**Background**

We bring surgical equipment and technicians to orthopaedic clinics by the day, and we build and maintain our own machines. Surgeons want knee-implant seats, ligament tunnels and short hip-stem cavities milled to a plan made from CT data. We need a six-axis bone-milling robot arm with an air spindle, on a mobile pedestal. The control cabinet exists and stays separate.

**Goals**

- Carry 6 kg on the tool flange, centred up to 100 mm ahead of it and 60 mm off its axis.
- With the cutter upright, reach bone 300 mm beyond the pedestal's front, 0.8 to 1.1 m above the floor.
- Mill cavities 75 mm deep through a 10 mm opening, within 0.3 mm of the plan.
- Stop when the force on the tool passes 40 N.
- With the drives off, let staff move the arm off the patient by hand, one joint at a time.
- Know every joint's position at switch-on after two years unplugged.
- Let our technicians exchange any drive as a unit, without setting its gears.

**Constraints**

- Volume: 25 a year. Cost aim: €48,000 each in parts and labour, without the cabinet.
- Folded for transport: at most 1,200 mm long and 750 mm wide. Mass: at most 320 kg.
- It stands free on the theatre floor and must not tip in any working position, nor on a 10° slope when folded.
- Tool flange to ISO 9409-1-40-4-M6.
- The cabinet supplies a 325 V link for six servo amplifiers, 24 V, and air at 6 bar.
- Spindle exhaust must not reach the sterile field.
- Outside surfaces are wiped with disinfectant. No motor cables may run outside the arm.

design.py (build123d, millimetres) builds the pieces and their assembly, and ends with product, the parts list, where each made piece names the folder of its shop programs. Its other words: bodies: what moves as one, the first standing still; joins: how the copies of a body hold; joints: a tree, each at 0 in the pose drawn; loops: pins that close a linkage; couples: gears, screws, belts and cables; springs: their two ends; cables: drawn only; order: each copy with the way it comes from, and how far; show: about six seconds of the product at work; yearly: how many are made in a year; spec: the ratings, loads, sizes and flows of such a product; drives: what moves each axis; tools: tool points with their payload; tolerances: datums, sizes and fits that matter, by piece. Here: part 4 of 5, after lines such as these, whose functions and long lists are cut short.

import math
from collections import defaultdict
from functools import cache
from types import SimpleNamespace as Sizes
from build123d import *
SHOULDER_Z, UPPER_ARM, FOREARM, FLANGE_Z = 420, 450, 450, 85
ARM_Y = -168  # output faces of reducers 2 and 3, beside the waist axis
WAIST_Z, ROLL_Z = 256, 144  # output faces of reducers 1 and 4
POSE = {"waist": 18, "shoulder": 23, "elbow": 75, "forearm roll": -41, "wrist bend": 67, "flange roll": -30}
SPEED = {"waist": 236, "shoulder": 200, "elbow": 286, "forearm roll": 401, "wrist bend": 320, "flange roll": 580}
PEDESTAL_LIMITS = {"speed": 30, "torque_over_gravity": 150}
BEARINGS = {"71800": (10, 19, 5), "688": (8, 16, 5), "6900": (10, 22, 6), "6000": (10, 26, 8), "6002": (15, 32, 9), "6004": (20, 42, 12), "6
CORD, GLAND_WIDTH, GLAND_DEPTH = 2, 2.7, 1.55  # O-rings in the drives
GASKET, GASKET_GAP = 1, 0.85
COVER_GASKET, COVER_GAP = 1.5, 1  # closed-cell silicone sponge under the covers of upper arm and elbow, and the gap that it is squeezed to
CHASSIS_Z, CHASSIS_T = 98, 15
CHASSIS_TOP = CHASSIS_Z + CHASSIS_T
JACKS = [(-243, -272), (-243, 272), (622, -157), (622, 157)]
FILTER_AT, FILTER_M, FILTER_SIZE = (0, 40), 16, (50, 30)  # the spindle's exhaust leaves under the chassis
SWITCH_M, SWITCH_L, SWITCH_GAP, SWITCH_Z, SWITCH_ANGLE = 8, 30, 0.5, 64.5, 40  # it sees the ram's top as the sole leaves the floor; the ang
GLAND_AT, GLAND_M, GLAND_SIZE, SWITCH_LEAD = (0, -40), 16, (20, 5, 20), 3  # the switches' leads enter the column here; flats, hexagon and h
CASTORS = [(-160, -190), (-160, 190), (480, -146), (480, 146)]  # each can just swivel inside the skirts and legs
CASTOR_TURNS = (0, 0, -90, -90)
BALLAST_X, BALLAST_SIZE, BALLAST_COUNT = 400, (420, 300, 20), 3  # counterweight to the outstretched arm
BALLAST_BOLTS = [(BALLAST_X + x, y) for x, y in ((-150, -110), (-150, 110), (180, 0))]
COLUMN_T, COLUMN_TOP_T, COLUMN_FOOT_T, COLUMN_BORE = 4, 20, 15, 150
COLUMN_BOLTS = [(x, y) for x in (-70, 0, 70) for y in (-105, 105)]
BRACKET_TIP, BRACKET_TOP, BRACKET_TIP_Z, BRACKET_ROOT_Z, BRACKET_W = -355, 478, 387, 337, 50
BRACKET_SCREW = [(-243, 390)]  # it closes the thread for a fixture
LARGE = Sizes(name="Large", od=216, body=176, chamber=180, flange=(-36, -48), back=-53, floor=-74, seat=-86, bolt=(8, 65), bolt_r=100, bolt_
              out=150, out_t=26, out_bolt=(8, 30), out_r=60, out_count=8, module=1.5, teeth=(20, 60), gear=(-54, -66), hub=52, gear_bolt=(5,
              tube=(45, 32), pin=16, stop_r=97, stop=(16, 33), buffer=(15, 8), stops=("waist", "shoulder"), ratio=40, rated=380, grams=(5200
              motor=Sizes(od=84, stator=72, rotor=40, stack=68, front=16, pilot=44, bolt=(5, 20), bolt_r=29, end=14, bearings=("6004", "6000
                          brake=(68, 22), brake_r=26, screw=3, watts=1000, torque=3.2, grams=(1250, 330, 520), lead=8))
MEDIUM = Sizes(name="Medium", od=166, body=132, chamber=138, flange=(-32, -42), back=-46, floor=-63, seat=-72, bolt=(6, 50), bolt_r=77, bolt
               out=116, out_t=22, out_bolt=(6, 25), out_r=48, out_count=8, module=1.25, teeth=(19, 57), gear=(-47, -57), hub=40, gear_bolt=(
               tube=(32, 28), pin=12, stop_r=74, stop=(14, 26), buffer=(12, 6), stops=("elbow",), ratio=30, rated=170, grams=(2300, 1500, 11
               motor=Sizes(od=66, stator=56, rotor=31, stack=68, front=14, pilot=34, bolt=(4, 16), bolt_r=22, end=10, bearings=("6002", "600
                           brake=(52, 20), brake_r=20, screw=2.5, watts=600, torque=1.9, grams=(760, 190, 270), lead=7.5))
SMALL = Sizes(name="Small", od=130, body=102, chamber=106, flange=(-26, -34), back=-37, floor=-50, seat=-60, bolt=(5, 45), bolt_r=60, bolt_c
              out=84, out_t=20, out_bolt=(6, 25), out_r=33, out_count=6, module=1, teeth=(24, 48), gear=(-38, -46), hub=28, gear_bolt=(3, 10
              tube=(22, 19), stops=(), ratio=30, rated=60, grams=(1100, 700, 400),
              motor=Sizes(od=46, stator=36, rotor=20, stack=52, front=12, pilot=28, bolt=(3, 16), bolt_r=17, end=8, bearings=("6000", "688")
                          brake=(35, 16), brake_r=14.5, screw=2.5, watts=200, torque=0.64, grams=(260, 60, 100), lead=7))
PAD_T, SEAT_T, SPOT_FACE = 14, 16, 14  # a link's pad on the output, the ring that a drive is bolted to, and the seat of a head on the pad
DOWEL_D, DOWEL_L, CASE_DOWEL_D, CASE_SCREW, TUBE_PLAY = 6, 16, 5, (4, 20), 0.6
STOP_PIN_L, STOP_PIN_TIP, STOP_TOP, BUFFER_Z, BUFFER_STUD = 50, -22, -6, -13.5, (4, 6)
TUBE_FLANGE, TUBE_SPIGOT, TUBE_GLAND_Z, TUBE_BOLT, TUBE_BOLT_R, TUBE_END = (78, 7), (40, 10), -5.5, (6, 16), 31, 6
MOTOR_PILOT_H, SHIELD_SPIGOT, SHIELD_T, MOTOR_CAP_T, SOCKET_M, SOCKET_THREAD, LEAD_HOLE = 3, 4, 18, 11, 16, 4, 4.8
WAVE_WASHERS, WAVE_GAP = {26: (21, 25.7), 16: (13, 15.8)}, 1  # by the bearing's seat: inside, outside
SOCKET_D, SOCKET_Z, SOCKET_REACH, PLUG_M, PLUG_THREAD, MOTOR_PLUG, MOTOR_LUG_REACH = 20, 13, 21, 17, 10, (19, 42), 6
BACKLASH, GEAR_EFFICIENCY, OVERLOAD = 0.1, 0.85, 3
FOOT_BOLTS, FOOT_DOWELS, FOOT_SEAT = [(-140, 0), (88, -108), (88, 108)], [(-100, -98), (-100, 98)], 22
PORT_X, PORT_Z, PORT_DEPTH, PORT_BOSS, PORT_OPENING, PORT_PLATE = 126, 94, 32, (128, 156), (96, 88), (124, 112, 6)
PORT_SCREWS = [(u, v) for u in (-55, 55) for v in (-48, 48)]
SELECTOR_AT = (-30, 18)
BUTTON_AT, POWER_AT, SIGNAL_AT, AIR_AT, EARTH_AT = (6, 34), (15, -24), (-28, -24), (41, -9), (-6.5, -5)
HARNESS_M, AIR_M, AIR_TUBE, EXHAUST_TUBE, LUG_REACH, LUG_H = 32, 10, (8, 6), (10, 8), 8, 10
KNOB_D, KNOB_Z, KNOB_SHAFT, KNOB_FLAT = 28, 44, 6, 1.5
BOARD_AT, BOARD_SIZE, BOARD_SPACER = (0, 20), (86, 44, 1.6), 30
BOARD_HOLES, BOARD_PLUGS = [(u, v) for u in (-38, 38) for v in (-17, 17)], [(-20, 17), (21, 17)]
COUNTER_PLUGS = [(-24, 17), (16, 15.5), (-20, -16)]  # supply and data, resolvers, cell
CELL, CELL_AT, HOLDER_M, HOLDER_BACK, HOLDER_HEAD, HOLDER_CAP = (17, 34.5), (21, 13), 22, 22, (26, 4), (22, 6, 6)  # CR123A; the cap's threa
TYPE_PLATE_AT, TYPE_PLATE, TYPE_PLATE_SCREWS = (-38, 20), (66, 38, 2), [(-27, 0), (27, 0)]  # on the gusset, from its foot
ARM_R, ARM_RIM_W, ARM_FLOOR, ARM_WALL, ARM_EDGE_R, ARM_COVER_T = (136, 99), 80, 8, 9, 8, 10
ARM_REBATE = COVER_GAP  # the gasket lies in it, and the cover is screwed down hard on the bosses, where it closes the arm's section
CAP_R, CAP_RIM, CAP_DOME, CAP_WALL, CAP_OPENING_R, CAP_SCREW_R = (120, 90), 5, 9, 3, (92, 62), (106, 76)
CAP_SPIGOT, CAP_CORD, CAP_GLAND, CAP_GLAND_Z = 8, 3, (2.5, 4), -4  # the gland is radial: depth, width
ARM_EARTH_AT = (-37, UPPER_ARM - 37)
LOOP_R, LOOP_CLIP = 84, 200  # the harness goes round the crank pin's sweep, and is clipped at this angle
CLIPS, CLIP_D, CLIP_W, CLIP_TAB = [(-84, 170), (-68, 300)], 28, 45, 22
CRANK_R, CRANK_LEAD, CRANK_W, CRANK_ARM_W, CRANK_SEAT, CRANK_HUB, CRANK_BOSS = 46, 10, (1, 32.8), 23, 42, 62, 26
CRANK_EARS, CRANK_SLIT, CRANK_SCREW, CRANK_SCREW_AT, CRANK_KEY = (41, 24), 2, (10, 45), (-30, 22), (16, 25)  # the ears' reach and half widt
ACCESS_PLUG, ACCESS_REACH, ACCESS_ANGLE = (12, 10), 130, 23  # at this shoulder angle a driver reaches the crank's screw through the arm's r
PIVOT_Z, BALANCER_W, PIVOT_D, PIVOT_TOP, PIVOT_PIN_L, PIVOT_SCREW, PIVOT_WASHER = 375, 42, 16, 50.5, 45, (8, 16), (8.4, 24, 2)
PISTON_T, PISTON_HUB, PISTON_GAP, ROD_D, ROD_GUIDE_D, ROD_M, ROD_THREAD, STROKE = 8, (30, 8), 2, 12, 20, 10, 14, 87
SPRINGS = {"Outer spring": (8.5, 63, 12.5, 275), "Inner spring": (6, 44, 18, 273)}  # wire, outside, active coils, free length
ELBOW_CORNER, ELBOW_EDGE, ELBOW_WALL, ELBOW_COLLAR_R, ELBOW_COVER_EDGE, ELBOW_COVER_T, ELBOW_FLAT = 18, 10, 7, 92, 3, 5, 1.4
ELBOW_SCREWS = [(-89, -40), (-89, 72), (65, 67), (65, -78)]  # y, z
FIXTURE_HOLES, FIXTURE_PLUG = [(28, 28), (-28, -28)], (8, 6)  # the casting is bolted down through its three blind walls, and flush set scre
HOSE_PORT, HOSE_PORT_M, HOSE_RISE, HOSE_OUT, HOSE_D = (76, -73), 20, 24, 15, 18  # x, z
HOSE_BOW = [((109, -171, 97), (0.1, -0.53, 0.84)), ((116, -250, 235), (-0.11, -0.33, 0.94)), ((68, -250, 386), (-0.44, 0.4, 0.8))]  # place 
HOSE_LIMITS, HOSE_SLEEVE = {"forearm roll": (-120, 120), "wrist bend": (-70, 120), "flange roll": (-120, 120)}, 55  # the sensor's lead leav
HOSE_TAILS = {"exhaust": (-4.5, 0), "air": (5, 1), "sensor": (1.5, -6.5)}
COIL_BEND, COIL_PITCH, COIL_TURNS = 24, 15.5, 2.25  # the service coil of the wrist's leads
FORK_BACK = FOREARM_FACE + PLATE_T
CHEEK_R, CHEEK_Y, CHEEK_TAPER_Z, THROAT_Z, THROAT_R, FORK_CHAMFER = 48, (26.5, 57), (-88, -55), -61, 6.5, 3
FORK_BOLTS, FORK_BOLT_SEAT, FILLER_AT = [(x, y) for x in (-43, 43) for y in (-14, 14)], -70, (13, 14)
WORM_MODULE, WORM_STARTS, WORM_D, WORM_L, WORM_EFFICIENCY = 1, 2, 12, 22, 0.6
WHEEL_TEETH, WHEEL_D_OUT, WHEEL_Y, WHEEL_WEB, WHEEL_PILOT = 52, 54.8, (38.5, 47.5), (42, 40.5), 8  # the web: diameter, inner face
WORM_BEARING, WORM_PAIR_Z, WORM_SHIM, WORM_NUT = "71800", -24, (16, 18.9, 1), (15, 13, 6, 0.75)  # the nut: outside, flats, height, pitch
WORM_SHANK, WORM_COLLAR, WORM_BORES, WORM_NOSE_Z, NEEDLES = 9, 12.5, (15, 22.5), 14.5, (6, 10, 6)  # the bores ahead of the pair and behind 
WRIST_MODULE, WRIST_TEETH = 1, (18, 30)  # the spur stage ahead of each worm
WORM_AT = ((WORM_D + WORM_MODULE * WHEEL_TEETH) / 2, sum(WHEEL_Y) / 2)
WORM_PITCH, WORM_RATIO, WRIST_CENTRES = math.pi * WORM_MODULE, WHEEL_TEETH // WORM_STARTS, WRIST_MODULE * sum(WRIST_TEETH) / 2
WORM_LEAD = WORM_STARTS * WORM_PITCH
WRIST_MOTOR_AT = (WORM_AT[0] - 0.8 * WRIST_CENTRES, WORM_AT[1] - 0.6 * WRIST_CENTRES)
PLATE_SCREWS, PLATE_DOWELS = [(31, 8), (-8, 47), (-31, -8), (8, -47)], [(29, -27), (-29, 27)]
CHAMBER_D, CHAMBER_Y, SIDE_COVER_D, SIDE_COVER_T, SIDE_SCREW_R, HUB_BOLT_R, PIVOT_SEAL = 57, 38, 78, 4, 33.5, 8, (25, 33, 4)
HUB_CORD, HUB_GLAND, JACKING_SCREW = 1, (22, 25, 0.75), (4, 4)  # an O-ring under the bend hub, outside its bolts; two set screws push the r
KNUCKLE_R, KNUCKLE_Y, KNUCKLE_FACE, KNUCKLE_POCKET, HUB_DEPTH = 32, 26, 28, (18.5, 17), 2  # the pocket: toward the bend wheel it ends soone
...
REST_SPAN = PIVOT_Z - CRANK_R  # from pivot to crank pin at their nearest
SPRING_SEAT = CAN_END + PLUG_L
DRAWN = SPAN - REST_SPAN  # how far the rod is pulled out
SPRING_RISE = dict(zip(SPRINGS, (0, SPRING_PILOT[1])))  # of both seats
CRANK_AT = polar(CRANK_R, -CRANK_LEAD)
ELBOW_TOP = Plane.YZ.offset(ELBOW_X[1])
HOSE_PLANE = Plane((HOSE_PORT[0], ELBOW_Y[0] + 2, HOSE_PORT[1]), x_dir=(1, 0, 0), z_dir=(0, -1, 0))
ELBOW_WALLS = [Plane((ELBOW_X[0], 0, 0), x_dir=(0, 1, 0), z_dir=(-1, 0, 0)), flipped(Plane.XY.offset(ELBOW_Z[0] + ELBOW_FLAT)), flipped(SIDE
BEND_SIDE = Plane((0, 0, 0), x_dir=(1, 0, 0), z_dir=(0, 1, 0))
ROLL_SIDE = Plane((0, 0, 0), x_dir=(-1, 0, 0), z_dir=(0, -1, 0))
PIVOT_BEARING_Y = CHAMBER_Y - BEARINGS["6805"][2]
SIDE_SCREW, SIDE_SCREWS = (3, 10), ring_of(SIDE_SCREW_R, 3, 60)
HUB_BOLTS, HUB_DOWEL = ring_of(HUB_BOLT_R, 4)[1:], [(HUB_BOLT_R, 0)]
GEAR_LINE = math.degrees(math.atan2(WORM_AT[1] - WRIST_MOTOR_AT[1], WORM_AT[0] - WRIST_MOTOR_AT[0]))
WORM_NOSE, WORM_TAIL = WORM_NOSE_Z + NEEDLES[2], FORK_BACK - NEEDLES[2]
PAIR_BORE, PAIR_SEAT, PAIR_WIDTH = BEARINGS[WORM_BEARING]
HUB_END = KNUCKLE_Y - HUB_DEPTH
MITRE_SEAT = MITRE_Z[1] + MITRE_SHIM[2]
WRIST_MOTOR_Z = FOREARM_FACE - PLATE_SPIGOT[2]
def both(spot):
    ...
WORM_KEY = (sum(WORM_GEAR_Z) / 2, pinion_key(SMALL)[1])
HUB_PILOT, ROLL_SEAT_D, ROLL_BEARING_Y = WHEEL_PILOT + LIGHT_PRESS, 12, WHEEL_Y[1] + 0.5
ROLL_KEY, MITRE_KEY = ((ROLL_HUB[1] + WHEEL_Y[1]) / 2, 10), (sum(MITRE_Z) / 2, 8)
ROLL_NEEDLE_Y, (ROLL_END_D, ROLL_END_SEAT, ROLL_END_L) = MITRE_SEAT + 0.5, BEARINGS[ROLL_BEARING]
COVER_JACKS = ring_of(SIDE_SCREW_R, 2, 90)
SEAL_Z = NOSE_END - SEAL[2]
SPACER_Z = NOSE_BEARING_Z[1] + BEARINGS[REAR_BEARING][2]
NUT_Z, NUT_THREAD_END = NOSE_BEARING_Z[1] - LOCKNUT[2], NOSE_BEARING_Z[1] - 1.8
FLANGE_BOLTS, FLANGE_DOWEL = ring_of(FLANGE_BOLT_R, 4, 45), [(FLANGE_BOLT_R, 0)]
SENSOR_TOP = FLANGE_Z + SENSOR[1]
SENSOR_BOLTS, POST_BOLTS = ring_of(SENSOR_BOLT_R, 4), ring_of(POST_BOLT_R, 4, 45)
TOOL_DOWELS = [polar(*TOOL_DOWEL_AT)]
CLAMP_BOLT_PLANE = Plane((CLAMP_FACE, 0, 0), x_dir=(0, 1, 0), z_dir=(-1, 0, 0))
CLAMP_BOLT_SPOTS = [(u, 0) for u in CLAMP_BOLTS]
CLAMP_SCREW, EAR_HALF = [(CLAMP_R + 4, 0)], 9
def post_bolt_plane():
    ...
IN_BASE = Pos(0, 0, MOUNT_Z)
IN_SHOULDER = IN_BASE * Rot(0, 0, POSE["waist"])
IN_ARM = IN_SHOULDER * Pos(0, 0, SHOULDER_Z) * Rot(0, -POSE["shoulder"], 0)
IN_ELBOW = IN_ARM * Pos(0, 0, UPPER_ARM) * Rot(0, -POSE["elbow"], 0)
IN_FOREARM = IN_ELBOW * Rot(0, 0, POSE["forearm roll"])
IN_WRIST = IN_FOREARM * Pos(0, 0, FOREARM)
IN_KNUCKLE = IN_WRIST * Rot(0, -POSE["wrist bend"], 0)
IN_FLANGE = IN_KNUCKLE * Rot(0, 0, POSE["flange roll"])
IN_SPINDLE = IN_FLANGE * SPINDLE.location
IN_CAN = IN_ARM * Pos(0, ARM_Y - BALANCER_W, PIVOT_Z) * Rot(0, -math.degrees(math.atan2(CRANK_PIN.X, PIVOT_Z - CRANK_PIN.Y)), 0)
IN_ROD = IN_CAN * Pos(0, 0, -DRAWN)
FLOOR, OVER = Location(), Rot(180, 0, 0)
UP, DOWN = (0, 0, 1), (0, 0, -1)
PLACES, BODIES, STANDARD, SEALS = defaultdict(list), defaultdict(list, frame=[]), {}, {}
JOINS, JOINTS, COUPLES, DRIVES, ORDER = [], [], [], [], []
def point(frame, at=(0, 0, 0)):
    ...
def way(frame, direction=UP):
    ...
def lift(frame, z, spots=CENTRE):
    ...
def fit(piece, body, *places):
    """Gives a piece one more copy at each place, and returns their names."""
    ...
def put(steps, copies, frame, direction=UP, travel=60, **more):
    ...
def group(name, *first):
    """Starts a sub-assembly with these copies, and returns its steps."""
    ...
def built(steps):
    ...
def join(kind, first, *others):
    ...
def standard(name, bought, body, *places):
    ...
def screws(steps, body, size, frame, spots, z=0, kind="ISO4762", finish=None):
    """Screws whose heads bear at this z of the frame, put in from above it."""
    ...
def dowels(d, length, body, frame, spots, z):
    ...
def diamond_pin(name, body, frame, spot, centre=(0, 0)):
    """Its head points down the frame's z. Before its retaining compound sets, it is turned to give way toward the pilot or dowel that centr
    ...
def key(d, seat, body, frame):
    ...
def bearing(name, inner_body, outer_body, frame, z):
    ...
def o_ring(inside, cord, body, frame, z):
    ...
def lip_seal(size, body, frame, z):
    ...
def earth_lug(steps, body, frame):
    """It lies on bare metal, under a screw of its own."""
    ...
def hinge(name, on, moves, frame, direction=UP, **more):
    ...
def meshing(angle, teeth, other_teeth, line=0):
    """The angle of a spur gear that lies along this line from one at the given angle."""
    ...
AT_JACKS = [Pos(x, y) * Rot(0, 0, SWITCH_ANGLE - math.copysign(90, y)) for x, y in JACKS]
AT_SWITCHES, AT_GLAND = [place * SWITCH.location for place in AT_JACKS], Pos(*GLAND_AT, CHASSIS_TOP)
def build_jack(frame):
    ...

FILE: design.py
def build_pedestal():
    plate = fit("Chassis plate", "frame", FLOOR)
    chassis = group("chassis", *plate)
    front, rear = fit("Front skirt", "frame", FLOOR), fit("Rear skirt", "frame", FLOOR)
    legs = put(chassis, fit("Leg", "frame", *AT_JACKS), FLOOR, DOWN)
    put(chassis, front, FLOOR, UP), put(chassis, rear, FLOOR, UP, 80)
    join("weld", plate, front, rear, legs)  # MAG stitch welds

    foot, top = fit("Column foot", "frame", Pos(0, 0, CHASSIS_TOP)), fit("Column top", "frame", IN_BASE)
    shells = [fit("Column shell", "frame", Rot(0, 0, angle)) for angle in (0, 180)]
    column = group("column", *foot)
    for copies in (*shells, top):
        put(column, copies, FLOOR)
    join("weld", foot + top, *shells), join("weld", *shells)

    chassis, column = built(chassis), built(column)
    ORDER.append({"put": chassis})
    for place in AT_JACKS:
        build_jack(place)
    for place in AT_SWITCHES:
        put(ORDER, fit("Jack switch", "frame", place), place, UP, 25)
    put(ORDER, fit("Cable gland", "frame", AT_GLAND), FLOOR)
    put(ORDER, fit("Exhaust filter", "frame", Pos(*FILTER_AT, CHASSIS_Z)), FLOOR, DOWN)
    for place in (Pos(x, y, CHASSIS_Z) * Rot(0, 0, angle) for (x, y), angle in zip(CASTORS, CASTOR_TURNS)):
        put(ORDER, fit("Castor fork", "frame", place) + fit("Castor wheel", "frame", place), FLOOR, DOWN)
    screws(ORDER, "frame", (8, 16), OVER, over(CASTOR_BOLTS), 3 - CHASSIS_Z)
    for k in range(BALLAST_COUNT):
        put(ORDER, fit("Ballast plate", "frame", Pos(0, 0, CHASSIS_TOP + k * BALLAST_SIZE[2])), FLOOR)
    screws(ORDER, "frame", (12, 75), FLOOR, BALLAST_BOLTS, CHASSIS_TOP + BALLAST_COUNT * BALLAST_SIZE[2])

    shell = fit("Platform cover", "frame", FLOOR)
    cover = group("platform cover", *shell)
    places = [Pos(x, y, CHASSIS_TOP) * Rot(0, 0, 0 if y > 0 else 180) for x, y in BLOCKS]
    blocks = put(cover, fit("Cover block", "frame", *places), FLOOR, DOWN)
    inserts = put(cover, standard("Insert M6", "INSERT M6x10", "frame", *(place * OVER for place in places)), FLOOR, DOWN)
    join("glue", shell, blocks)
    JOINS.extend([block, insert, "press"] for block, insert in zip(blocks, inserts))  # knurled and melted in
    for place in (on_deck(*jack).location for jack in JACKS):
        join("snap", shell, put(cover, fit("Deck plug", "frame", place), place, UP, 20))
    put(ORDER, built(cover), FLOOR, UP, 100)
    screws(ORDER, "frame", (6, 25), OVER, over(BLOCKS), -CHASSIS_Z)

    put(ORDER, column, FLOOR, UP, 130)
    screws(ORDER, "frame", (10, 30), OVER, over(COLUMN_BOLTS), -CHASSIS_Z)
    put(ORDER, fit("Side bracket", "frame", FLOOR), FLOOR, (-1, 0, 0))
    screws(ORDER, "frame", (8, 20), FRONT.location, BRACKET_BOLTS, COLUMN_T)
    ORDER[-1] = {"put": ORDER[-1]["put"], "path": [[-FRONT.origin.X, 0, 0], [0, 0, 160]]}
    screws(ORDER, "frame", (10, 16), SIDE.location, BRACKET_SCREW, BRACKET_W / 2, "ISO7380", "blackened steel")
    join("snap", shells[1], put(ORDER, fit("Blanking plug", "frame", *lift(Rot(0, 0, 180) * FRONT.location, 0, BRACKET_BOLTS)), FLOOR, (1, 0, 0)))
    join("press", top, put(ORDER, dowels(8, 20, "frame", IN_BASE, FOOT_DOWELS, -10), FLOOR))


# ---------------------------------------------------------------- motors and drives
def build_motor(s, joint, body, frame, angle, pinion_name):
    """A motor on the body, its shaft at this angle and its plug facing -x."""
    m, z, name, turning = s.motor, motor_stations(s), s.name, f"{joint} rotor"
    spun = frame * Rot(0, 0, angle)
    shaft, rotor = fit(f"{name} motor shaft", turning, spun), fit(f"{name} rotor", turning, spun)
    armature = group(f"{joint} armature", *shaft)
    put(armature, rotor, frame, DOWN, 110)
    put(armature, key(z.brake_seat, brake_key(s), turning, spun), spun, (1, 0, 0), 30)
    armature = built(armature)

    housing = fit(f"{name} motor housing", body, frame)
    steps = group(f"{joint} motor", *housing)
    front = bearing(m.bearings[0], turning, body, frame, -m.front)
    put(steps, sum(front, []), frame, DOWN, 130)
    stator = put(steps, fit(f"{name} stator", body, frame), frame, DOWN, 130)
    put(steps, armature, frame, DOWN, 170)
    seal = put(steps, lip_seal(m.seal, body, frame, MOTOR_PILOT_H - m.seal[2]), frame)
    put(steps, key(m.end, pinion_key(s), turning, spun), spun, (1, 0, 0), 20)
    pinion = put(steps, fit(pinion_name, turning, spun), frame)  # pressed on while the shaft's bare tail stands on the anvil, so that no bearing takes the force
    brake_disc = fit(f"{name} brake disc", turning, spun)
    put(steps, fit(f"{name} brake", body, frame) + brake_disc, frame, DOWN)
    _, seat, width = BEARINGS[m.bearings[1]]
    rear = bearing(m.bearings[1], turning, body, frame, z.brake - width)
    put(steps, sum(rear, []), frame, DOWN)
    put(steps, fit(f"Wave washer {seat}", body, *lift(frame, z.brake - width - WAVE_GAP)), frame, DOWN)  # the rear bearing floats on it
    shield = put(steps, fit(f"{name} motor shield", body, frame), frame, DOWN)
    screws(steps, body, (m.screw, 16), frame * OVER, over(brake_screws(s)), -z.back - 12)
    at_lug = frame * Pos(*earth_screw(s)[0], z.back) * OVER
    put(steps, fit("Motor earth lug", body, at_lug), at_lug)
    screws(steps, body, (2.5, 4), at_lug, CENTRE, 0.5)
    coil, vane = fit("Resolver stator", body, *lift(frame, z.back)), fit("Resolver rotor", turning, *lift(frame, z.back))
    put(steps, coil + vane, frame, DOWN)
    put(steps, fit(f"{name} motor cap", body, frame), frame, DOWN)
    screws(steps, body, (m.screw, 35), frame * OVER, over(case_screws(s)), -z.cap)
    at_socket = frame * Pos(0, 0, z.cap) * Rot(0, 0, 180)
    at_plug = at_socket * Pos(SOCKET_REACH - PLUG_THREAD, 0, -SOCKET_Z) * Plane.YZ.location
    put(steps, fit("Angled socket", body, at_socket), frame, DOWN)
    put(steps, fit("Motor plug", body, at_plug), at_plug, UP, 20)
    join("press", shaft, front[0], rear[0], pinion), join("press", housing, seal)
    join("glue", shaft, rotor, brake_disc, vane), join("glue", housing, front[1], stator), join("glue", shield, coil)
    hinge(turning, body, turning, frame)
    MOUTHS[joint] = (body, at_plug, (0, 0, MOTOR_PLUG[1]), DOWN)
    inner = z.cap + SOCKET_THREAD
    stator_end, brake_end = z.stator - m.stack, z.brake + 4
    cores = 3 * [(1.4, stator_end)] + 2 * [(1, brake_end)] + 2 * [(0.8, stator_end)]  # three phases, the brake's pair and the thermistors' pair
    for (u, v), (d, end) in zip(CENTRE + ring_of(1.45, 6), cores):
        across = [((2 * u, 2 * v, inner), UP), ((m.brake_r / 2 + u, 2 * v, (inner + z.back) / 2), (1, 0, 0))]
        LEADS.append((d, [(body, frame, *stop) for stop in across] + [(body, frame, (m.brake_r + u, v, level), UP) for level in (z.back + 1, end)]))
    LEADS.append((2, [(body, frame, (-2, 6, inner), (-0.1, 0.3, 1)), (body, frame, (-2.7, 8.1, z.back), (-0.1, 0.3, 1))]))  # the resolver's three pairs
    EARTHS.append([(body, frame, (-2, -6, inner), (-0.3, -0.8, 0.5)), (body, at_lug, (5, 11.5, 3), (-1, 0, -0.3)), (body, at_lug, (0, MOTOR_LUG_REACH, 1.2), (0, -1, 0))])
    return Sizes(group=built(steps), pinion=pinion[0], by=stator + rotor)


def rate(joint, motor, torque, overload, **more):
    DRIVES.append({"joint": joint, "by": motor.by, "rated": round(torque), "peak": round(overload * torque), "speed": SPEED[joint], "brake": True, **more})


def fit_stops(steps, s, joint, case, body, frame):
    """Each block is pressed onto the reducer with its spring pins, while the anvil backs the flange."""
    angles = stop_angles(s, joint)
    for angle, place in zip(angles, (frame * place for place in stop_places(s, joint))):
        block = fit(f"{s.name} stop block", body, place)
        stop = group(f"{joint} stop {angles.index(angle) + 1}", *block)
        pins = put(stop, fit("Spring pin", body, *lift(place, -DOWEL_L / 2, stop_dowels(s))), place, DOWN)
        for end in (place * plane.location for plane in stop_ends(s) if angle * plane.origin.Y >= 0):
            put(stop, fit(f"{s.name} buffer", body, end), end, UP, 10)
        put(steps, built(stop), frame)
        screws(steps, body, s.out_bolt, place, CENTRE, stop_floor(s))
        join("press", block + case, pins)


def build_drive(steps, s, joint, body, frame, link, link_frame, sense=1):
    """Motor, spur stage and hollow reducer: a sealed cartridge that is built and changed as one; the output goes with the link."""
    name, turning, motor_at, (case_spots, dowel_spot) = s.name, f"{joint} input", (centre_distance(s), 0), case_screws_and_dowel(s)
    motor = build_motor(s, joint, body, frame * Pos(*motor_at, s.seat), meshing(0, s.teeth[1], s.teeth[0]), f"{name} pinion")
    case, hub, output = fit(f"{name} reducer case", body, frame), fit(f"{name} reducer input", turning, frame), fit(f"{name} reducer output", link, link_frame)
    reducer = group(f"{joint} reducer", *case, *hub, *output)
    gear = put(reducer, fit(f"{name} centre gear", turning, *lift(frame, s.gear[1])), frame, DOWN)
    screws(reducer, turning, s.gear_bolt, frame * OVER, gear_bolts(s), -s.gear[1] - s.gear_bolt[0] - 0.5)
    if s.stops:
        fit_stops(reducer, s, joint, case, body, frame)
    reducer = built(reducer)

    housing = fit(f"{name} gear case", body, frame)
    drive = group(f"{joint} drive", *housing)
    join("glue", housing, put(drive, diamond_pin("Case diamond pin", body, frame * Pos(0, 0, s.flange[1]) * OVER, *over(dowel_spot)), frame))
    join("press", housing, put(drive, dowels(CASE_DOWEL_D, DOWEL_L, body, frame, dowel_spot, s.seat - DOWEL_L / 2), frame, DOWN))
    put(drive, fit("Oil plug", body, *lift(frame * OVER, -s.seat, over(oil_plugs(s)))), frame, DOWN, 15)
    tube = fit(f"{name} cable tube", body, frame)
    if s is LARGE:
        sealed = group(f"{joint} cable tube", *tube)
        put(sealed, o_ring(TUBE_SPIGOT[0] - 2 * CORD, CORD, body, frame, s.floor + TUBE_GLAND_Z), frame, DOWN, 15)
        put(drive, built(sealed), frame)
        screws(drive, body, TUBE_BOLT, frame, TUBE_BOLTS, s.floor + TUBE_FLANGE[1], "ISO10642")
        join("press", housing, put(drive, dowels(DOWEL_D, DOWEL_L, body, frame, TUBE_DOWELS, s.floor + TUBE_FLANGE[1] - DOWEL_L), frame))
    else:
        join("glue", housing, put(drive, tube, frame))
    put(drive, motor.group, frame, DOWN)
    screws(drive, body, s.motor.bolt, frame, motor_bolts(s, motor_at), s.floor)
    put(drive, o_ring(s.chamber, CORD, body, frame, s.flange[1] - GLAND_DEPTH / 2), frame, UP, 90)
    put(drive, reducer, frame, UP, 110)
    screws(drive, body, CASE_SCREW, frame, case_spots, s.flange[0])
    join("press", output, put(drive, lip_seal(tube_seal(s), link, link_frame, -tube_seal(s)[2]), frame))
    put(steps, built(drive), frame, UP, 280)
    screws(steps, body, s.bolt, frame, case_bolts(s), s.flange[0])

    hinge(turning, body, turning, frame)
    stage = s.teeth[1] / s.teeth[0]
    COUPLES.append({"follows": turning, "drive": joint, "ratio": -sense * s.ratio, "between": hub + output, "unit": True})
    COUPLES.append({"follows": f"{joint} rotor", "drive": turning, "ratio": -stage, "between": [motor.pinion, *gear]})
    rate(joint, motor, s.motor.torque * stage * s.ratio * GEAR_EFFICIENCY, OVERLOAD, **({"on_this_pedestal": PEDESTAL_LIMITS} if s.stops else {}))
    return tube


def output_pins(steps, s, casting, body, frame):
    """They go into the bare casting. The recess centres the link, and the diamond pin only clocks it."""
    join("glue", casting, put(steps, diamond_pin("Output diamond pin", body, frame, (s.out_r, 0)), frame, DOWN))
    if s.stops:
        join("press", casting, put(steps, dowels(s.pin, STOP_PIN_L, body, frame, [(-s.stop_r, 0)], STOP_PIN_TIP), frame, DOWN))


def bolt_to_output(s, body, frame):
    screws(ORDER, body, s.out_bolt, frame, output_bolts(s), PAD_T)


# ---------------------------------------------------------------- base and shoulder
AT_PLATE = IN_BASE * PORT.location * Pos(0, 0, GASKET_GAP)
AT_BOARD = AT_PLATE * Pos(*BOARD_AT, -BOARD_SPACER) * OVER
AT_CRANK = IN_SHOULDER * SHOULDER_DRIVE.location
AT_COUNTER = AT_BOARD * Pos(0, 0, BOARD_SIZE[2] + BOARD_SPACER)

AT_CELL = AT_PLATE * Pos(*CELL_AT, PORT_PLATE[2])
AT_EARTH = AT_PLATE * Pos(*EARTH_AT) * OVER * Rot(0, 0, 90)
MOUTHS, LEADS, EARTHS = {}, [], []


def build_base():
    put(ORDER, fit("Base", "frame", IN_BASE), FLOOR)
    screws(ORDER, "frame", (12, 40), IN_BASE, FOOT_BOLTS, FOOT_SEAT)
    at_type = IN_BASE * TYPE_PLANE.location
    put(ORDER, fit("Type plate", "frame", at_type), at_type)
    screws(ORDER, "frame", (3, 6), at_type, TYPE_PLATE_SCREWS, TYPE_PLATE[2], "ISO7380", "blackened steel")
    build_drive(ORDER, LARGE, "waist", "frame", IN_BASE * WAIST.location, "shoulder", IN_SHOULDER * WAIST.location)

    panel, t = group("connector plate", *fit("Connector plate", "frame", AT_PLATE)), PORT_PLATE[2]
    earth_lug(panel, "frame", AT_EARTH)
    for part, nut, spot in (("Power socket", "Socket nut", POWER_AT), ("Signal socket", "Socket nut", SIGNAL_AT), ("Brake selector", "Selector nut", SELECTOR_AT), ("Release button", "Button nut", BUTTON_AT)):
        put(panel, fit(part, "frame", *lift(AT_PLATE, 0, [spot])), AT_PLATE, DOWN)
        put(panel, fit(nut, "frame", *lift(AT_PLATE, t, [spot])), AT_PLATE)
    join("press", ["Brake selector-1"], put(panel, fit("Selector knob", "frame", *lift(AT_PLATE, KNOB_Z, [SELECTOR_AT])), AT_PLATE))
    put(panel, fit("Air inlet", "frame", *lift(AT_PLATE, t, [AIR_AT])), AT_PLATE)
    for part in ("Cell holder", "Backup cell", "Cell cap"):
        put(panel, fit(part, "frame", AT_CELL), AT_PLATE)
    put(panel, fit("Board spacer", "frame", *lift(AT_PLATE * OVER, 0, over(BOARD_SPOTS))), AT_PLATE, DOWN)
    board = put(panel, fit("Brake board", "frame", AT_BOARD), AT_BOARD)
    holder = put(panel, fit("Battery holder", "frame", *lift(AT_BOARD, BOARD_SIZE[2])), AT_BOARD)
    battery = put(panel, fit("Brake battery", "frame", *lift(AT_BOARD, BOARD_SIZE[2])), AT_BOARD)
    join("glue", board, holder), join("snap", holder, battery)  # the holder is soldered on
    put(panel, fit("Board spacer", "frame", *lift(AT_BOARD, BOARD_SIZE[2], BOARD_HOLES)), AT_BOARD)
    put(panel, fit("Counter board", "frame", AT_COUNTER), AT_COUNTER)
    screws(panel, "frame", (3, 8), AT_COUNTER, BOARD_HOLES, BOARD_SIZE[2])
    put(ORDER, fit("Connector gasket", "frame", *lift(AT_PLATE, -GASKET_GAP)), AT_PLATE)
    put(ORDER, built(panel), AT_PLATE, UP, 100)
    screws(ORDER, "frame", (4, 16), AT_PLATE, PORT_SCREWS, t)


def build_shoulder():
    at_waist, at_hood = (IN_SHOULDER * plane.location for plane in (WAIST, HOOD))
    casting = fit("Shoulder", "shoulder", IN_SHOULDER)
    steps = group("shoulder", *casting)
    output_pins(steps, LARGE, casting, "shoulder", at_waist)
    put(ORDER, built(steps), FLOOR)
    bolt_to_output(LARGE, "shoulder", at_waist)
    hinge("waist", "frame", "shoulder", at_waist)
    tube = build_drive(ORDER, LARGE, "shoulder", "shoulder", AT_CRANK, "upper arm", IN_ARM * SHOULDER_OUTPUT.location)
    put(ORDER, fit("Hood gasket", "shoulder", at_hood), at_hood, UP, 140)
    put(ORDER, fit("Shoulder hood", "shoulder", IN_SHOULDER), at_hood, UP, 140)
    screws(ORDER, "shoulder", (5, 14), at_hood, HOOD_SPOTS, HOOD_SEAT)
    return tube


# ---------------------------------------------------------------- upper arm and elbow
AT_ARM = IN_ARM * ARM.location
AT_ARM_EARTH = AT_ARM * Pos(*ARM_EARTH_AT, ARM_PAD_W) * Rot(0, 0, 225)
AT_PIVOTS = [AT_CRANK * Pos(*CRANK_AT), AT_ARM * Pos(0, PIVOT_Z)]
AT_CLIPS = [AT_ARM * place * Pos(0, 0, CLIP_W) for place in CLIP_PLACES]


def build_elbow():
    steps = group("elbow", *fit("Elbow", "elbow", IN_ELBOW))
    for wall in ELBOW_WALLS:
        screws(steps, "elbow", FIXTURE_PLUG, IN_ELBOW * wall.location, FIXTURE_HOLES, kind="ISO4026")
    build_drive(steps, SMALL, "forearm roll", "elbow", IN_ELBOW * ROLL.location, "forearm", IN_FOREARM * ROLL.location)
    build_drive(steps, MEDIUM, "elbow", "elbow", IN_ELBOW * ELBOW_DRIVE.location, "upper arm", IN_ARM * ELBOW_OUTPUT.location, sense=-1)
    at_hose, at_top = IN_ELBOW * HOSE_PLANE.location, IN_ELBOW * ELBOW_TOP.location
    put(steps, fit("Hose coupling", "elbow", at_hose), at_hose, UP, 30)
    put(steps, fit("Elbow gasket", "elbow", at_top), at_top)
    put(steps, fit("Elbow cover", "elbow", *lift(at_top, COVER_GAP)), at_top)
    screws(steps, "elbow", (4, 14), at_top, ELBOW_SCREWS, COVER_GAP + ELBOW_COVER_T, "ISO10642")
    return built(steps)


def build_balancer():
    pull_rod = fit("Pull rod", "balancer rod", IN_ROD)
    steps = group("balancer", *pull_rod)
    put(steps, fit("Piston", "balancer rod", IN_ROD), IN_CAN)
    for name in reversed(SPRINGS):
        put(steps, fit(name, "balancer can", *lift(IN_CAN, SPRING_SEAT + SPRING_RISE[name])), IN_CAN, DOWN, 300)
    put(steps, fit("Spring guide", "balancer can", *lift(IN_CAN, SPRING_SEAT)), IN_CAN, DOWN, 220)
    put(steps, fit("Balancer nose", "balancer can", IN_CAN), IN_CAN, DOWN, 80)
    eye = put(steps, fit("Rod eye", "balancer rod", *lift(IN_ROD, -REST_SPAN)), IN_CAN, DOWN)
    put(steps, fit("Balancer tube", "balancer can", IN_CAN), IN_CAN, UP, 260)
    head = put(steps, fit("Balancer head", "balancer can", IN_CAN), IN_CAN)
    for holder, body, place in zip((eye, head), ("balancer rod", "balancer can"), AT_PIVOTS):
        join("press", holder, put(steps, fit("Eye bush", body, place), place, DOWN))
    hinge("balancer swing", "upper arm", "balancer can", *lift(AT_PIVOTS[1], BALANCER_W), range=[-12, 12])
    JOINTS.append({"name": "balancer stroke", "type": "slide", "on": "balancer can", "moves": "balancer rod", "at": point(IN_CAN, (0, 0, CAN_END)), "axis": way(IN_CAN, DOWN),
                   "range": [round(-DRAWN - PISTON_GAP, 2), round(STROKE - DRAWN, 2)]})
    return built(steps)


def build_upper_arm(tube):
    outputs = [IN_ARM * plane.location for plane in (SHOULDER_OUTPUT, ELBOW_OUTPUT)]
    casting = fit("Upper arm", "upper arm", IN_ARM)
    steps = group("upper arm", *casting)
    for s, frame in zip((LARGE, MEDIUM), outputs):
        output_pins(steps, s, casting, "upper arm", frame)
    join("glue", casting, put(steps, fit("Pivot pin", "upper arm", *lift(AT_PIVOTS[1], PIVOT_TOP)), AT_ARM))
    put(ORDER, built(steps), AT_ARM)
    bolt_to_output(LARGE, "upper arm", outputs[0])
    put(ORDER, key(CRANK_SEAT, CRANK_KEY, "shoulder", AT_CRANK), AT_CRANK, (1, 0, 0), 10)
    crank = fit("Crank", "shoulder", AT_CRANK)
    loose = group("crank", *crank)
    screws(loose, "shoulder", CRANK_SCREW, AT_CRANK * SIDE.location, [CRANK_SCREW_AT], CRANK_EARS[1])
    put(ORDER, built(loose), AT_CRANK, UP, 90)
    join("clamp", crank, tube)
    screws(ORDER, "upper arm", ACCESS_PLUG, IN_ARM * CRANK_ACCESS.location, CENTRE, kind="ISO4026")
    hinge("shoulder", "shoulder", "upper arm", outputs[0])
    hinge("elbow", "upper arm", "elbow", outputs[1])
    put(ORDER, build_elbow(), AT_ARM, DOWN)
    bolt_to_output(MEDIUM, "upper arm", outputs[1])

    earth_lug(ORDER, "upper arm", AT_ARM_EARTH)
    put(ORDER, build_balancer(), AT_ARM, UP, 90)
    for body, place in zip(("shoulder", "upper arm"), AT_PIVOTS):
        put(ORDER, fit("Pivot washer", body, *lift(place, PIVOT_TOP)), AT_ARM)
        screws(ORDER, body, PIVOT_SCREW, place, CENTRE, PIVOT_TOP + PIVOT_WASHER[2], "ISO7380")
    put(ORDER, fit("Cable clip", "upper arm", *AT_CLIPS), AT_ARM)
    screws(ORDER, "upper arm", (5, 10), AT_ARM, CLIP_SCREWS, CLIP_W + 2)
    put(ORDER, fit("Arm gasket", "upper arm", *lift(AT_ARM, ARM_RIM_W - ARM_REBATE)), AT_ARM)
    put(ORDER, fit("Arm cover", "upper arm", *lift(AT_ARM, ARM_RIM_W)), AT_ARM)
    screws(ORDER, "upper arm", (5, 16), AT_ARM, COVER_SCREWS, ARM_RIM_W + ARM_COVER_T - 5.5)
    for end, (name, place) in enumerate(zip(("Shoulder cap", "Elbow cap"), lift(AT_ARM, ARM_RIM_W + ARM_COVER_T, ARM_ENDS))):
        cap = group(name.lower(), *fit(name, "upper arm", place))
        put(cap, o_ring(math.floor(2 * (CAP_OPENING_R[end] - CAP_GLAND[0])), CAP_CORD, "upper arm", place, CAP_GLAND_Z), place, DOWN)
        put(ORDER, built(cap), place)
        screws(ORDER, "upper arm", (4, 8), place, cap_screws(end), 2.5, "ISO7380", "blackened steel")


# ---------------------------------------------------------------- forearm and wrist
AT_BEND, AT_ROLL = IN_KNUCKLE * BEND_SIDE.location, IN_KNUCKLE * ROLL_SIDE.location
ROLL_SHAFT_ANGLE = 180 / MITRE_TEETH - POSE["flange roll"]


def build_nose():
    nose = fit("Nose", "knuckle", IN_KNUCKLE)
    steps = group("nose", *nose)
    front, rear = (bearing(name, "flange", "knuckle", IN_KNUCKLE, z) for name, z in zip(("6805", REAR_BEARING), NOSE_BEARING_Z))
    put(steps, sum(front, []), IN_KNUCKLE)
    seal = put(steps, fit("Flange seal", "knuckle", *lift(IN_KNUCKLE, SEAL_Z)), IN_KNUCKLE)
    flange = put(steps, fit("Tool flange", "flange", IN_FLANGE), IN_KNUCKLE, UP, 80)
    put(steps, fit("Bearing spacer", "flange", *lift(IN_FLANGE, SPACER_Z)), IN_KNUCKLE, DOWN)
    put(steps, sum(rear, []), IN_KNUCKLE, DOWN)
    put(steps, fit("Locknut", "flange", *lift(IN_FLANGE, NUT_Z)), IN_KNUCKLE, DOWN)
    put(steps, fit("Mitre shim", "flange", *lift(IN_FLANGE, MITRE_Z[1])), IN_KNUCKLE, DOWN)
    put(steps, key(MITRE_BORE, MITRE_KEY, "flange", IN_FLANGE), IN_FLANGE, (1, 0, 0), 30)
    mitre = put(steps, fit("Mitre gear", "flange", IN_FLANGE), IN_KNUCKLE, DOWN)
    join("press", nose, seal), join("press", flange, front[0], rear[0])
    join("glue", nose, front[1], rear[1]), join("glue", flange, mitre)
    return built(steps), mitre


def with_pivot_bearing(name, cheek, frame):
    """Starts a group with a journal of the knuckle. It stands on the anvil while its bearing is pressed on by the inner ring."""
    journal = fit(name, "knuckle", frame)
    steps = group(name.lower(), *journal)
    inner, outer = bearing("6805", "knuckle", "forearm", cheek, PIVOT_BEARING_Y)
    put(steps, inner + outer, frame, DOWN)
    join("press", journal, inner)
    return steps, journal, outer


def build_bend_hub():
    steps, hub, pivot = with_pivot_bearing("Bend hub", CHEEKS[0], AT_BEND)
    dowel = put(steps, dowels(4, 30, "knuckle", AT_BEND, HUB_DOWEL, WHEEL_Y[1] - 30), AT_BEND)
    wheel = put(steps, fit("Bend wheel", "knuckle", AT_BEND), AT_BEND)
    join("press", hub, wheel, dowel)
    return built(steps), wheel, pivot


def build_roll_shaft(spun):
    journal, trunnion, pivot = with_pivot_bearing("Trunnion", CHEEKS[1], AT_ROLL)
    needles = put(journal, fit("Roll needle bearing", "knuckle", *lift(AT_ROLL, ROLL_NEEDLE_Y)), AT_ROLL, DOWN)
    shaft = fit("Roll shaft", "roll shaft", spun)
    steps = group("roll shaft", *shaft)
    put(steps, key(ROLL_SEAT_D, ROLL_KEY, "roll shaft", spun), spun, (1, 0, 0), 20)
    wheel = put(steps, fit("Roll wheel", "roll shaft", spun), spun)
    put(steps, built(journal), spun, DOWN)
    put(steps, fit("Mitre shim", "roll shaft", *lift(spun, MITRE_Z[1])), spun, DOWN)
    put(steps, key(MITRE_BORE, MITRE_KEY, "roll shaft", spun), spun, (1, 0, 0), 20)
    join("press", shaft, wheel), join("press", trunnion, needles)
    return built(steps), shaft, wheel, trunnion, pivot


HALVES = [IN_WRIST, IN_WRIST * Rot(0, 0, 180)]
CHEEKS = [half * BEND_SIDE.location for half in HALVES]
WORM_BODIES, AT_WORMS = ("bend worm", "roll worm"), [half * Pos(*WORM_AT) for half in HALVES]


def fit_knuckle(steps, fork, spun):
    """Seals go into the cheeks and the knuckle between them; each wheel slides in from its side, with its journal and pivot bearing."""
    for cheek, axis in zip(CHEEKS, AT_WORMS):
        join("press", fork, put(steps, lip_seal(PIVOT_SEAL, "forearm", cheek, CHEEK_Y[0]), cheek))
        join("press", fork, put(steps, fit("Needle bearing", "forearm", *lift(axis, WORM_NOSE_Z)), axis, DOWN, 140))
    knuckle = put(steps, fit("Knuckle", "knuckle", IN_KNUCKLE), IN_WRIST, UP, 110)
    put(steps, o_ring(HUB_GLAND[0], HUB_CORD, "knuckle", AT_BEND, HUB_END - HUB_GLAND[2] / 2), AT_BEND)
    hub, bend_wheel, bend_pivot = build_bend_hub()
    put(steps, hub, AT_BEND)
    screws(steps, "knuckle", (4, 30), AT_BEND, HUB_BOLTS, WHEEL_Y[1])
    cartridge, shaft, roll_wheel, trunnion, roll_pivot = build_roll_shaft(spun)
    put(steps, cartridge, AT_ROLL)
    join("glue", trunnion, knuckle), join("glue", fork, bend_pivot, roll_pivot)
    return shaft, bend_wheel, roll_wheel


def fit_roll_cover(steps, fork):
    """It locates the roll shaft, so it goes in before the worms are shimmed; a block in the knuckle's pocket backs the shaft meanwhile."""
    cover, cheek = fit("Roll cover", "forearm", CHEEKS[1]), CHEEKS[1]
    lid = group("roll cover", *cover)
    inner, outer = bearing(ROLL_BEARING, "roll shaft", "forearm", cheek, ROLL_BEARING_Y)
    put(lid, inner + outer, cheek, DOWN)
    put(steps, built(lid), cheek)
    screws(steps, "forearm", SIDE_SCREW, cheek, SIDE_SCREWS, CHEEK_Y[1], "ISO10642")
    screws(steps, "forearm", JACKING_SCREW, cheek, COVER_JACKS, CHEEK_Y[1], "ISO4026")
    join("press", cover, outer, fork)
    return inner


def fit_worms(steps, fork):
    """Each worm is screwed in through its wheel from behind, shimmed and locked; its gear follows, and the plate with both motors closes over the tails."""
    plate, sides = fit("Motor plate", "forearm", IN_WRIST), []
    motors = group("wrist motors", *plate)
    wheel_angles = (-POSE["wrist bend"], POSE["wrist bend"] + ROLL_SHAFT_ANGLE)
    for joint, body, half, axis, wheel_angle in zip(("wrist bend", "flange roll"), WORM_BODIES, HALVES, AT_WORMS, wheel_angles):
        angle = 180 + WORM_RATIO * wheel_angle
        turned = axis * Rot(0, 0, angle)
        worm = fit("Worm", body, turned)
        spindle = group(body, *worm)
        for k in (1, 2):  # back to back; clamping their rings sets the preload
            inner, outer = bearing(WORM_BEARING, body, "forearm", axis, WORM_PAIR_Z - k * PAIR_WIDTH)
            put(spindle, inner + outer, axis, DOWN, 100)
            join("press", worm, inner)
        put(spindle, fit("Worm nut", body, turned), axis, DOWN, 100)
        put(spindle, key(SMALL.motor.end, WORM_KEY, body, turned), turned, (1, 0, 0), 20)
        put(steps, fit("Worm shim", "forearm", *lift(axis, WORM_PAIR_Z)), axis, DOWN, 100)
        put(steps, built(spindle), axis, DOWN, 140, lead=WORM_LEAD, at=point(axis))
        put(steps, fit("Worm retainer", "forearm", axis), axis, DOWN, 100)
        gear = put(steps, fit("Worm gear", body, turned), axis, DOWN)
        join("glue", worm, gear)  # of the grade that a puller parts
        join("press", plate, put(motors, fit("Needle bearing", "forearm", *lift(axis, WORM_TAIL)), axis))
        at_motor = half * Pos(*WRIST_MOTOR_AT, WRIST_MOTOR_Z) * Rot(0, 0, GEAR_LINE)
        motor = build_motor(SMALL, joint, "forearm", at_motor, meshing(angle, *WRIST_TEETH[::-1], GEAR_LINE + 180) - GEAR_LINE, "Wrist pinion")
        put(motors, motor.group, IN_WRIST, DOWN)
        screws(motors, "forearm", SMALL.motor.bolt, at_motor, motor_bolts(SMALL), FORK_BACK - WRIST_MOTOR_Z)
        hinge(body, "forearm", body, axis)
        COUPLES.append({"follows": f"{joint} rotor", "drive": body, "ratio": -WRIST_TEETH[1] / WRIST_TEETH[0], "between": [motor.pinion, *gear]})
        sides.append(Sizes(worm=worm, motor=motor))
    join("press", fork, put(steps, dowels(4, 16, "forearm", IN_WRIST, PLATE_DOWELS, FORK_BACK - 8), IN_WRIST, DOWN))
    put(steps, built(motors), IN_WRIST, DOWN)
    screws(steps, "forearm", (4, 18), IN_WRIST * OVER, over(PLATE_SCREWS), -WRIST_MOTOR_Z)
    return sides


def build_forearm():
    at_output = IN_FOREARM * ROLL.location
    casting = fit("Forearm", "forearm", IN_FOREARM)
    steps = group("forearm", *casting)
    output_pins(steps, SMALL, casting, "forearm", at_output)
    put(ORDER, built(steps), IN_FOREARM, UP, 80)
    bolt_to_output(SMALL, "forearm", at_output)
    hinge("forearm roll", "elbow", "forearm", at_output)


def build_wrist():
    fork, spun = fit("Wrist fork", "forearm", IN_WRIST), AT_ROLL * Rot(0, 0, ROLL_SHAFT_ANGLE)
    steps = group("wrist", *fork)
    put(steps, fit("Oil plug", "forearm", *lift(IN_WRIST, THROAT_Z, both(FILLER_AT))), IN_WRIST)
    shaft, bend_wheel, roll_wheel = fit_knuckle(steps, fork, spun)
    join("press", shaft, fit_roll_cover(steps, fork))
    bend, roll = fit_worms(steps, fork)
    put(ORDER, built(steps), IN_WRIST, UP, 160)
    screws(ORDER, "forearm", (5, 50), IN_WRIST, FORK_BOLTS, FORK_BOLT_SEAT)
    mitre = fit("Mitre gear", "roll shaft", spun)
    ORDER.append({"put": mitre, "path": [[v * reach for v in way(IN_KNUCKLE, direction)] for direction, reach in (((0, 1, 0), 11), (UP, 80))]})
    nose, flange_mitre = build_nose()
    put(ORDER, nose, IN_KNUCKLE)
    screws(ORDER, "knuckle", (4, 16), IN_KNUCKLE, NOSE_BOLTS, KNUCKLE_FACE + NOSE_FLANGE_T)
    put(ORDER, fit("Bend cover", "forearm", CHEEKS[0]), CHEEKS[0])
    screws(ORDER, "forearm", SIDE_SCREW, CHEEKS[0], SIDE_SCREWS, CHEEK_Y[1], "ISO10642")
    join("glue", shaft, mitre)

    hinge("wrist bend", "forearm", "knuckle", CHEEKS[1])
    hinge("flange roll", "knuckle", "flange", IN_KNUCKLE * Pos(0, 0, NOSE_BEARING_Z[0]))
    hinge("roll shaft", "knuckle", "roll shaft", *lift(AT_ROLL, MITRE_SEAT))
    COUPLES.append({"follows": "roll shaft", "drive": "flange roll", "ratio": -1, "between": mitre + flange_mitre})
    COUPLES.append({"follows": "bend worm", "drive": "wrist bend", "ratio": -WORM_RATIO, "between": bend.worm + bend_wheel})
    # The wrist is a differential: the roll worm turns by 26 times the sum of roll shaft and wrist bend; a couple takes one driver
    COUPLES.append({"follows": "roll worm", "drive": "roll shaft", "ratio": WORM_RATIO, "between": roll.worm + roll_wheel})
    torque = SMALL.motor.torque * WRIST_TEETH[1] / WRIST_TEETH[0] * 0.98 * WORM_RATIO * WORM_EFFICIENCY
    rate("wrist bend", bend.motor, torque, WRIST_OVERLOAD)
    rate("flange roll", roll.motor, min(torque, MITRE_TORQUE), WRIST_OVERLOAD, **{"with": "wrist bend"})


def build_tool():
    join("press", ["Tool flange-1"], put(ORDER, dowels(DOWEL_D, DOWEL_L, "flange", IN_FLANGE, FLANGE_DOWEL, FLANGE_Z - DOWEL_L / 2), IN_FLANGE))
    d, length = TOOL_DOWEL
    sensor = put(ORDER, fit("Force sensor", "flange", IN_FLANGE), IN_FLANGE)
    screws(ORDER, "flange", (6, 20), IN_FLANGE, FLANGE_BOLTS, FLANGE_Z + 12)
    join("press", sensor, put(ORDER, dowels(d, length, "flange", IN_FLANGE, TOOL_DOWELS, SENSOR_TOP - length / 2), IN_FLANGE))
    breakaway = put(ORDER, fit("Breakaway", "flange", IN_FLANGE), IN_FLANGE)
    screws(ORDER, "flange", (5, 20), IN_FLANGE, SENSOR_BOLTS, SENSOR_TOP + 12)
    join("press", breakaway, put(ORDER, dowels(d, length, "flange", IN_FLANGE, TOOL_DOWELS, DISC_Z - length / 2), IN_FLANGE))
    post, at_seat = put(ORDER, fit("Tool post", "flange", IN_FLANGE), IN_FLANGE), IN_SPINDLE * CLAMP_BOLT_PLANE.location
    screws(ORDER, "flange", (5, 16), IN_FLANGE, POST_BOLTS, DISC_Z + DISC_T)
    first, second = CLAMP_DOWELS
    join("press", post, put(ORDER, dowels(d, length, "flange", at_seat, [first], -length / 2), at_seat, DOWN))
    join("glue", post, put(ORDER, diamond_pin("Clamp diamond pin", "flange", at_seat, second, first), at_seat, DOWN))
    clamp = put(ORDER, fit("Spindle clamp", "flange", IN_SPINDLE), IN_FLANGE, (1, 0, 0))
    screws(ORDER, "flange", (5, 30), IN_FLANGE * post_bolt_plane().location, CLAMP_BOLT_SPOTS)
    body, rotor = fit("Spindle body", "flange", IN_SPINDLE), fit("Spindle rotor", "cutter", IN_SPINDLE)
    put(ORDER, body + rotor, IN_SPINDLE, UP, 90)
    screws(ORDER, "flange", (5, 18), IN_SPINDLE * SIDE.location, CLAMP_SCREW, EAR_HALF)
    put(ORDER, fit("Support sleeve", "flange", IN_SPINDLE), IN_SPINDLE)
    join("clamp", clamp, body)
    join("press", rotor, put(ORDER, fit("Cutter", "cutter", IN_SPINDLE), IN_SPINDLE, UP, 120))  # gripped by the motor's collet, which a ring opens
    hinge("spindle", "flange", "cutter", IN_SPINDLE)
    DRIVES.append({"joint": "spindle", "by": body + rotor, "rated": 0.03, "peak": 0.06, "speed": 65000 * 6, "brake": False})


build_pedestal()
build_base()
build_upper_arm(build_shoulder())
build_forearm()
build_wrist()
build_tool()


# ---------------------------------------------------------------- harness
def station(body, frame, at, direction):
    return body, Vector(point(frame, at)), Vector(way(frame, direction))


def in_arm(x, z, w, *direction):
    return station("upper arm", AT_ARM, (x, z, w), direction)


def in_elbow(at, *direction):
    return station("elbow", IN_ELBOW, at, direction)


def on_loop(angle, radius=LOOP_R):
    return in_arm(*polar(radius, angle), BUNDLE_W, *polar(1, angle - 90), 0)


def leaving(reach, w, out, up):
    """The bundle leaves the shoulder's tube away from the elbow, through the sector that the crank pin never enters."""
    return in_arm(*polar(reach, 270 - CRANK_LEAD), w, *polar(out, 270 - CRANK_LEAD), up)

# The bundle's middle, from the base to the inside of the elbow. The exhaust tube is its core; the others lie round it at these angles.
BUNDLE_R, BUNDLE_BEND, BUNDLE_W = 9.2, 36, CLIP_W + CLIP_D / 2 + 1.5
SLOTS = {"shoulder": 0, "earth": 39, "sensor": 65, "air": 107, "elbow": 161, "forearm roll": 211, "wrist bend": 260, "flange roll": 308}
TRUNK = [station("frame", IN_BASE, (0, 0, WAIST_Z + LARGE.seat - 40), UP), station("shoulder", IN_SHOULDER, (0, 0, WAIST_Z + CRANK_W[1] + 30), UP),
         station("shoulder", IN_SHOULDER, (0, ARM_Y - LARGE.seat + 8, SHOULDER_Z), (0, -1, 0)),
         leaving(0, BUNDLE_W - BUNDLE_BEND, 0, 1), leaving(BUNDLE_BEND, BUNDLE_W, 1, 0), leaving(48, BUNDLE_W, 1, 0), on_loop(226, 91), on_loop(LOOP_CLIP), in_arm(-LOOP_R, 20, BUNDLE_W, 0, 1, 0),
         *(in_arm(x, z, BUNDLE_W, 0, 1, 0) for x, z in CLIPS), in_arm(-36, 402, 58, 0.55, 0.8, -0.15), in_arm(0, UPPER_ARM, TUBE_END + 2, *DOWN),
         in_elbow((0, ARM_Y - MEDIUM.seat + 4, 0), 0, 1, 0)]


def strand(name, stations, radius=BUNDLE_R):
    """One cable of the bundle, which keeps its place in it from station to station."""
    across, before, through = Vector(0, 1, 0), stations[0][2], []
    for body, at, heading in stations:
        across, before = across - (before + heading) * across.dot(heading) / (1 + before.dot(heading)), heading
        u, v = polar(radius, SLOTS[name])
        through.append((body, at + across * u + heading.cross(across) * v, heading))
    return through


def cable(d, finish, *stations):
    through = [stations[0]]
    for (body, start, first), (other, end, last) in zip(stations, stations[1:]):
        if body == other and first.get_angle(last) > 55:  # a wide turn lies on an even arc
            reach = (end - start).length / math.cos(math.radians(first.get_angle(last) / 4)) ** 2
            through.append((body, (start + end) / 2 + (first - last) * reach / 8, ((end - start) * 6 - (first + last) * reach).normalized()))
        through.append((other, end, last))
    return {"d": d, "finish": finish, "through": [[body, [round(v, 2) for v in at], [round(v, 4) for v in heading]] for body, at, heading in through]}


def to_wrist(side):
    """Through the roll tube and round a loose coil in the forearm, which winds and unwinds with the roll, and draws out when the wrist is plugged in."""
    frame = IN_FOREARM * Rot(0, 0, GEAR_LINE + 90 - 90 * side)
    motor, top = Pos(*WRIST_MOTOR_AT).position.rotate(Axis.Z, -GEAR_LINE), FOREARM + WRIST_MOTOR_Z + motor_stations(SMALL).cap - SOCKET_Z
    bend = motor - Vector(SOCKET_REACH - PLUG_THREAD + MOTOR_PLUG[1], COIL_BEND)
    radius, first, count = bend.length + COIL_BEND, math.degrees(math.atan2(bend.Y, bend.X)), round(8 * COIL_TURNS)
    coil = [station("forearm", frame, (*polar(radius, first + 45 * k), top - COIL_PITCH * k / 8), (*polar(1, first + 45 * k - 90), COIL_PITCH / math.tau / radius)) for k in range(count + 1)]
    frame, low = frame * Rot(0, 0, first + 45 * count), top - COIL_PITCH * COIL_TURNS
    inward = [((-2.8, 3.7, low - 22), UP), ((15.8, 17.6, low), (0.8, 0.6, 0)), ((39, 19.6, low), (0.9, -0.45, 0))]
    return [in_elbow((0, 4.6 * side, ROLL_Z + SMALL.seat - 12), *UP), *(station("forearm", frame, *stop) for stop in inward), *reversed(coil)]


def from_jack(switch, jack):
    """Along the underside of the chassis, through the gland and up the column."""
    (x, y), side = jack, math.copysign(1, jack[1])
    hole = min(GLAND_HOLES, key=lambda spot: math.dist(spot, jack))
    along, low = -math.copysign(1, x), CHASSIS_Z - 12
    lane = GLAND_AT[1] + hole[1]
    floor = lambda at, *direction: station("frame", FLOOR, at, direction)
    return [station("frame", switch, (0, 0, SWITCH_L), UP), floor((x + 50 * along, 30 * side, low), along, -0.5 * side, 0),
            floor((GLAND_AT[0] + hole[0] - 110 * along, lane + 10 * side - 10, low), along, 0, 0), floor((GLAND_AT[0] + hole[0] - 16 * along, lane, low - 4), along, 0, 0),
            *(station("frame", AT_GLAND, (*hole, z), UP) for z in (-CHASSIS_T, GLAND_SIZE[2])), station("frame", IN_BASE, (20 + hole[0], lane, 10), (0.2, 0, 1))]


def harness():
    mouth = {joint: station(*place) for joint, place in MOUTHS.items()}
    at_hose = IN_ELBOW * HOSE_PLANE.location
    tail = {name: station("elbow", at_hose, (*spot, -28), UP) for name, spot in HOSE_TAILS.items()}
    hose = [station("elbow", at_hose, (HOSE_RISE, 20, HOSE_OUT), (0, 1, 0)), *(in_elbow(at, *heading) for at, heading in HOSE_BOW), station("flange", IN_SPINDLE, (0, 0, SPINDLE_BACK - HOSE_SLEEVE), UP)]
    board = lambda frame, spot: station("frame", frame, (*spot, 10), UP)
    panel = lambda spot, z, heading: station("frame", AT_PLATE, (*spot, z), heading)
    pins = lambda socket, angle, heading=DOWN: station("frame", AT_PLATE * Pos(*socket), (*polar(12, angle), -22), heading)
    lug = lambda body, frame, heading: station(body, frame, (LUG_REACH, 0, LUG_H), heading)
    power, air, signal, earth = "orange rubber", "blue plastic", "grey rubber", "green plastic"
    across = lambda x, y, z: in_elbow((x, y, z), 0.72, 0, -0.69)
    return [
        cable(LARGE.motor.lead, power, pins(POWER_AT, 250), mouth["waist"]),
        cable(LARGE.motor.lead, power, pins(POWER_AT, 0), *strand("shoulder", TRUNK[:2]), mouth["shoulder"]),
        cable(MEDIUM.motor.lead, power, pins(POWER_AT, 150), *strand("elbow", TRUNK), in_elbow((38, -48, 6), 0.8, 0.6, 0), in_elbow((74, 8, 0), 0, 1, 0), in_elbow((30, 56, 0), -1, 0, 0), mouth["elbow"]),
        cable(SMALL.motor.lead, power, pins(POWER_AT, 200), *strand("forearm roll", TRUNK), in_elbow((-15, -60, -24), -0.35, 0.25, -0.9), in_elbow((-44, -28, -53), -0.05, 1, 0.1), mouth["forearm roll"]),
        cable(SMALL.motor.lead, power, pins(POWER_AT, 295), *strand("wrist bend", TRUNK), *to_wrist(1), mouth["wrist bend"]),
        cable(SMALL.motor.lead, power, pins(POWER_AT, 330), *strand("flange roll", TRUNK), *to_wrist(-1), mouth["flange roll"]),
        cable(AIR_TUBE[0], air, panel(AIR_AT, -8, DOWN), panel((AIR_AT[0] - 8, -16), -64, (-0.3, 0, -1)), *strand("air", TRUNK), across(62, -42, -48), tail["air"]),
        cable(EXHAUST_TUBE[0], "black plastic", station("frame", FLOOR, (*FILTER_AT, CHASSIS_TOP + 14), UP), station("frame", IN_BASE, (0, 24, 14), (0, -0.1, 1)), *TRUNK, across(48, -40, -50), tail["exhaust"]),
        cable(4, signal, pins(SIGNAL_AT, 45), *strand("sensor", TRUNK), across(56, -50, -58), tail["sensor"]),
        cable(3, earth, pins(POWER_AT, 100), panel((POWER_AT[0] - 12, -5), -38, (-0.8, 0.6, 0)), lug("frame", AT_EARTH, DOWN)),
        cable(3, earth, lug("frame", AT_EARTH, UP), panel((EARTH_AT[0], -12), -64, DOWN), *strand("earth", TRUNK[:-3], CLIP_D / 2 - 2), in_arm(-60, 372, 50, 0.2, 1, -0.1), lug("upper arm", AT_ARM_EARTH, DOWN)),
        cable(HOSE_D, "#d9d9d4 rubber", *hose, station("flange", IN_SPINDLE, (0, 0, SPINDLE_BACK), UP)),
        cable(3, signal, *hose, station("flange", IN_FLANGE, (SENSOR[0] / 2 + 4, 0, SENSOR_TOP - 15), (-1, 0, 0))),
        cable(5, signal, board(AT_BOARD, BOARD_PLUGS[0]), panel((-26, -16), -58, (-0.3, -1, 0)), pins(SIGNAL_AT, 250, UP)),
        cable(5, signal, board(AT_BOARD, BOARD_PLUGS[1]), panel((22, -16), -58, (0, -1, 0)), pins(POWER_AT, 275, UP)),
        cable(4, signal, board(AT_COUNTER, COUNTER_PLUGS[0]), panel((-30, -14), -88, (-0.3, -1, 0)), pins(SIGNAL_AT, 200, UP)),
        cable(6, signal, board(AT_COUNTER, COUNTER_PLUGS[1]), panel((2, -18), -94, (-0.5, -0.85, 0)), pins(SIGNAL_AT, 310, UP)),
        cable(2.5, signal, board(AT_COUNTER, COUNTER_PLUGS[2]), panel((-20, -12), -82, (0, -1, 0.2)), panel((-6, -18), -48, (0.5, 0.4, 1)), panel((CELL_AT[0] - 7, CELL_AT[1] - 7), -HOLDER_BACK, (0.7, 0.7, 0.3))),
        *(cable(SWITCH_LEAD, signal, *from_jack(switch, jack), pins(SIGNAL_AT, 90 + 25 * k, UP)) for k, (switch, jack) in enumerate(zip(AT_SWITCHES, JACKS))),
        *(cable(d, signal, panel(spot, -20, DOWN), panel(spot, -BOARD_SPACER, DOWN)) for d, spot in ((5, SELECTOR_AT), *((2, (BUTTON_AT[0], BUTTON_AT[1] + v)) for v in (-1.27, 1.27)))),
        *(cable(d, power, *(station(*stop) for stop in lead)) for d, lead in LEADS),
        *(cable(1.4, earth, *(station(*stop) for stop in lead)) for lead in EARTHS),
    ]


def copies(name, piece):
    return [place * piece for place in PLACES[name]]


if __name__ == "__main__":
    assembly = Compound(children=[
        *copies("Chassis plate", make_chassis_plate()),  # Chassis plate
        *copies("Front skirt", make_front_skirt()),  # Front skirt
        *copies("Rear skirt", make_rear_skirt()),  # Rear skirt
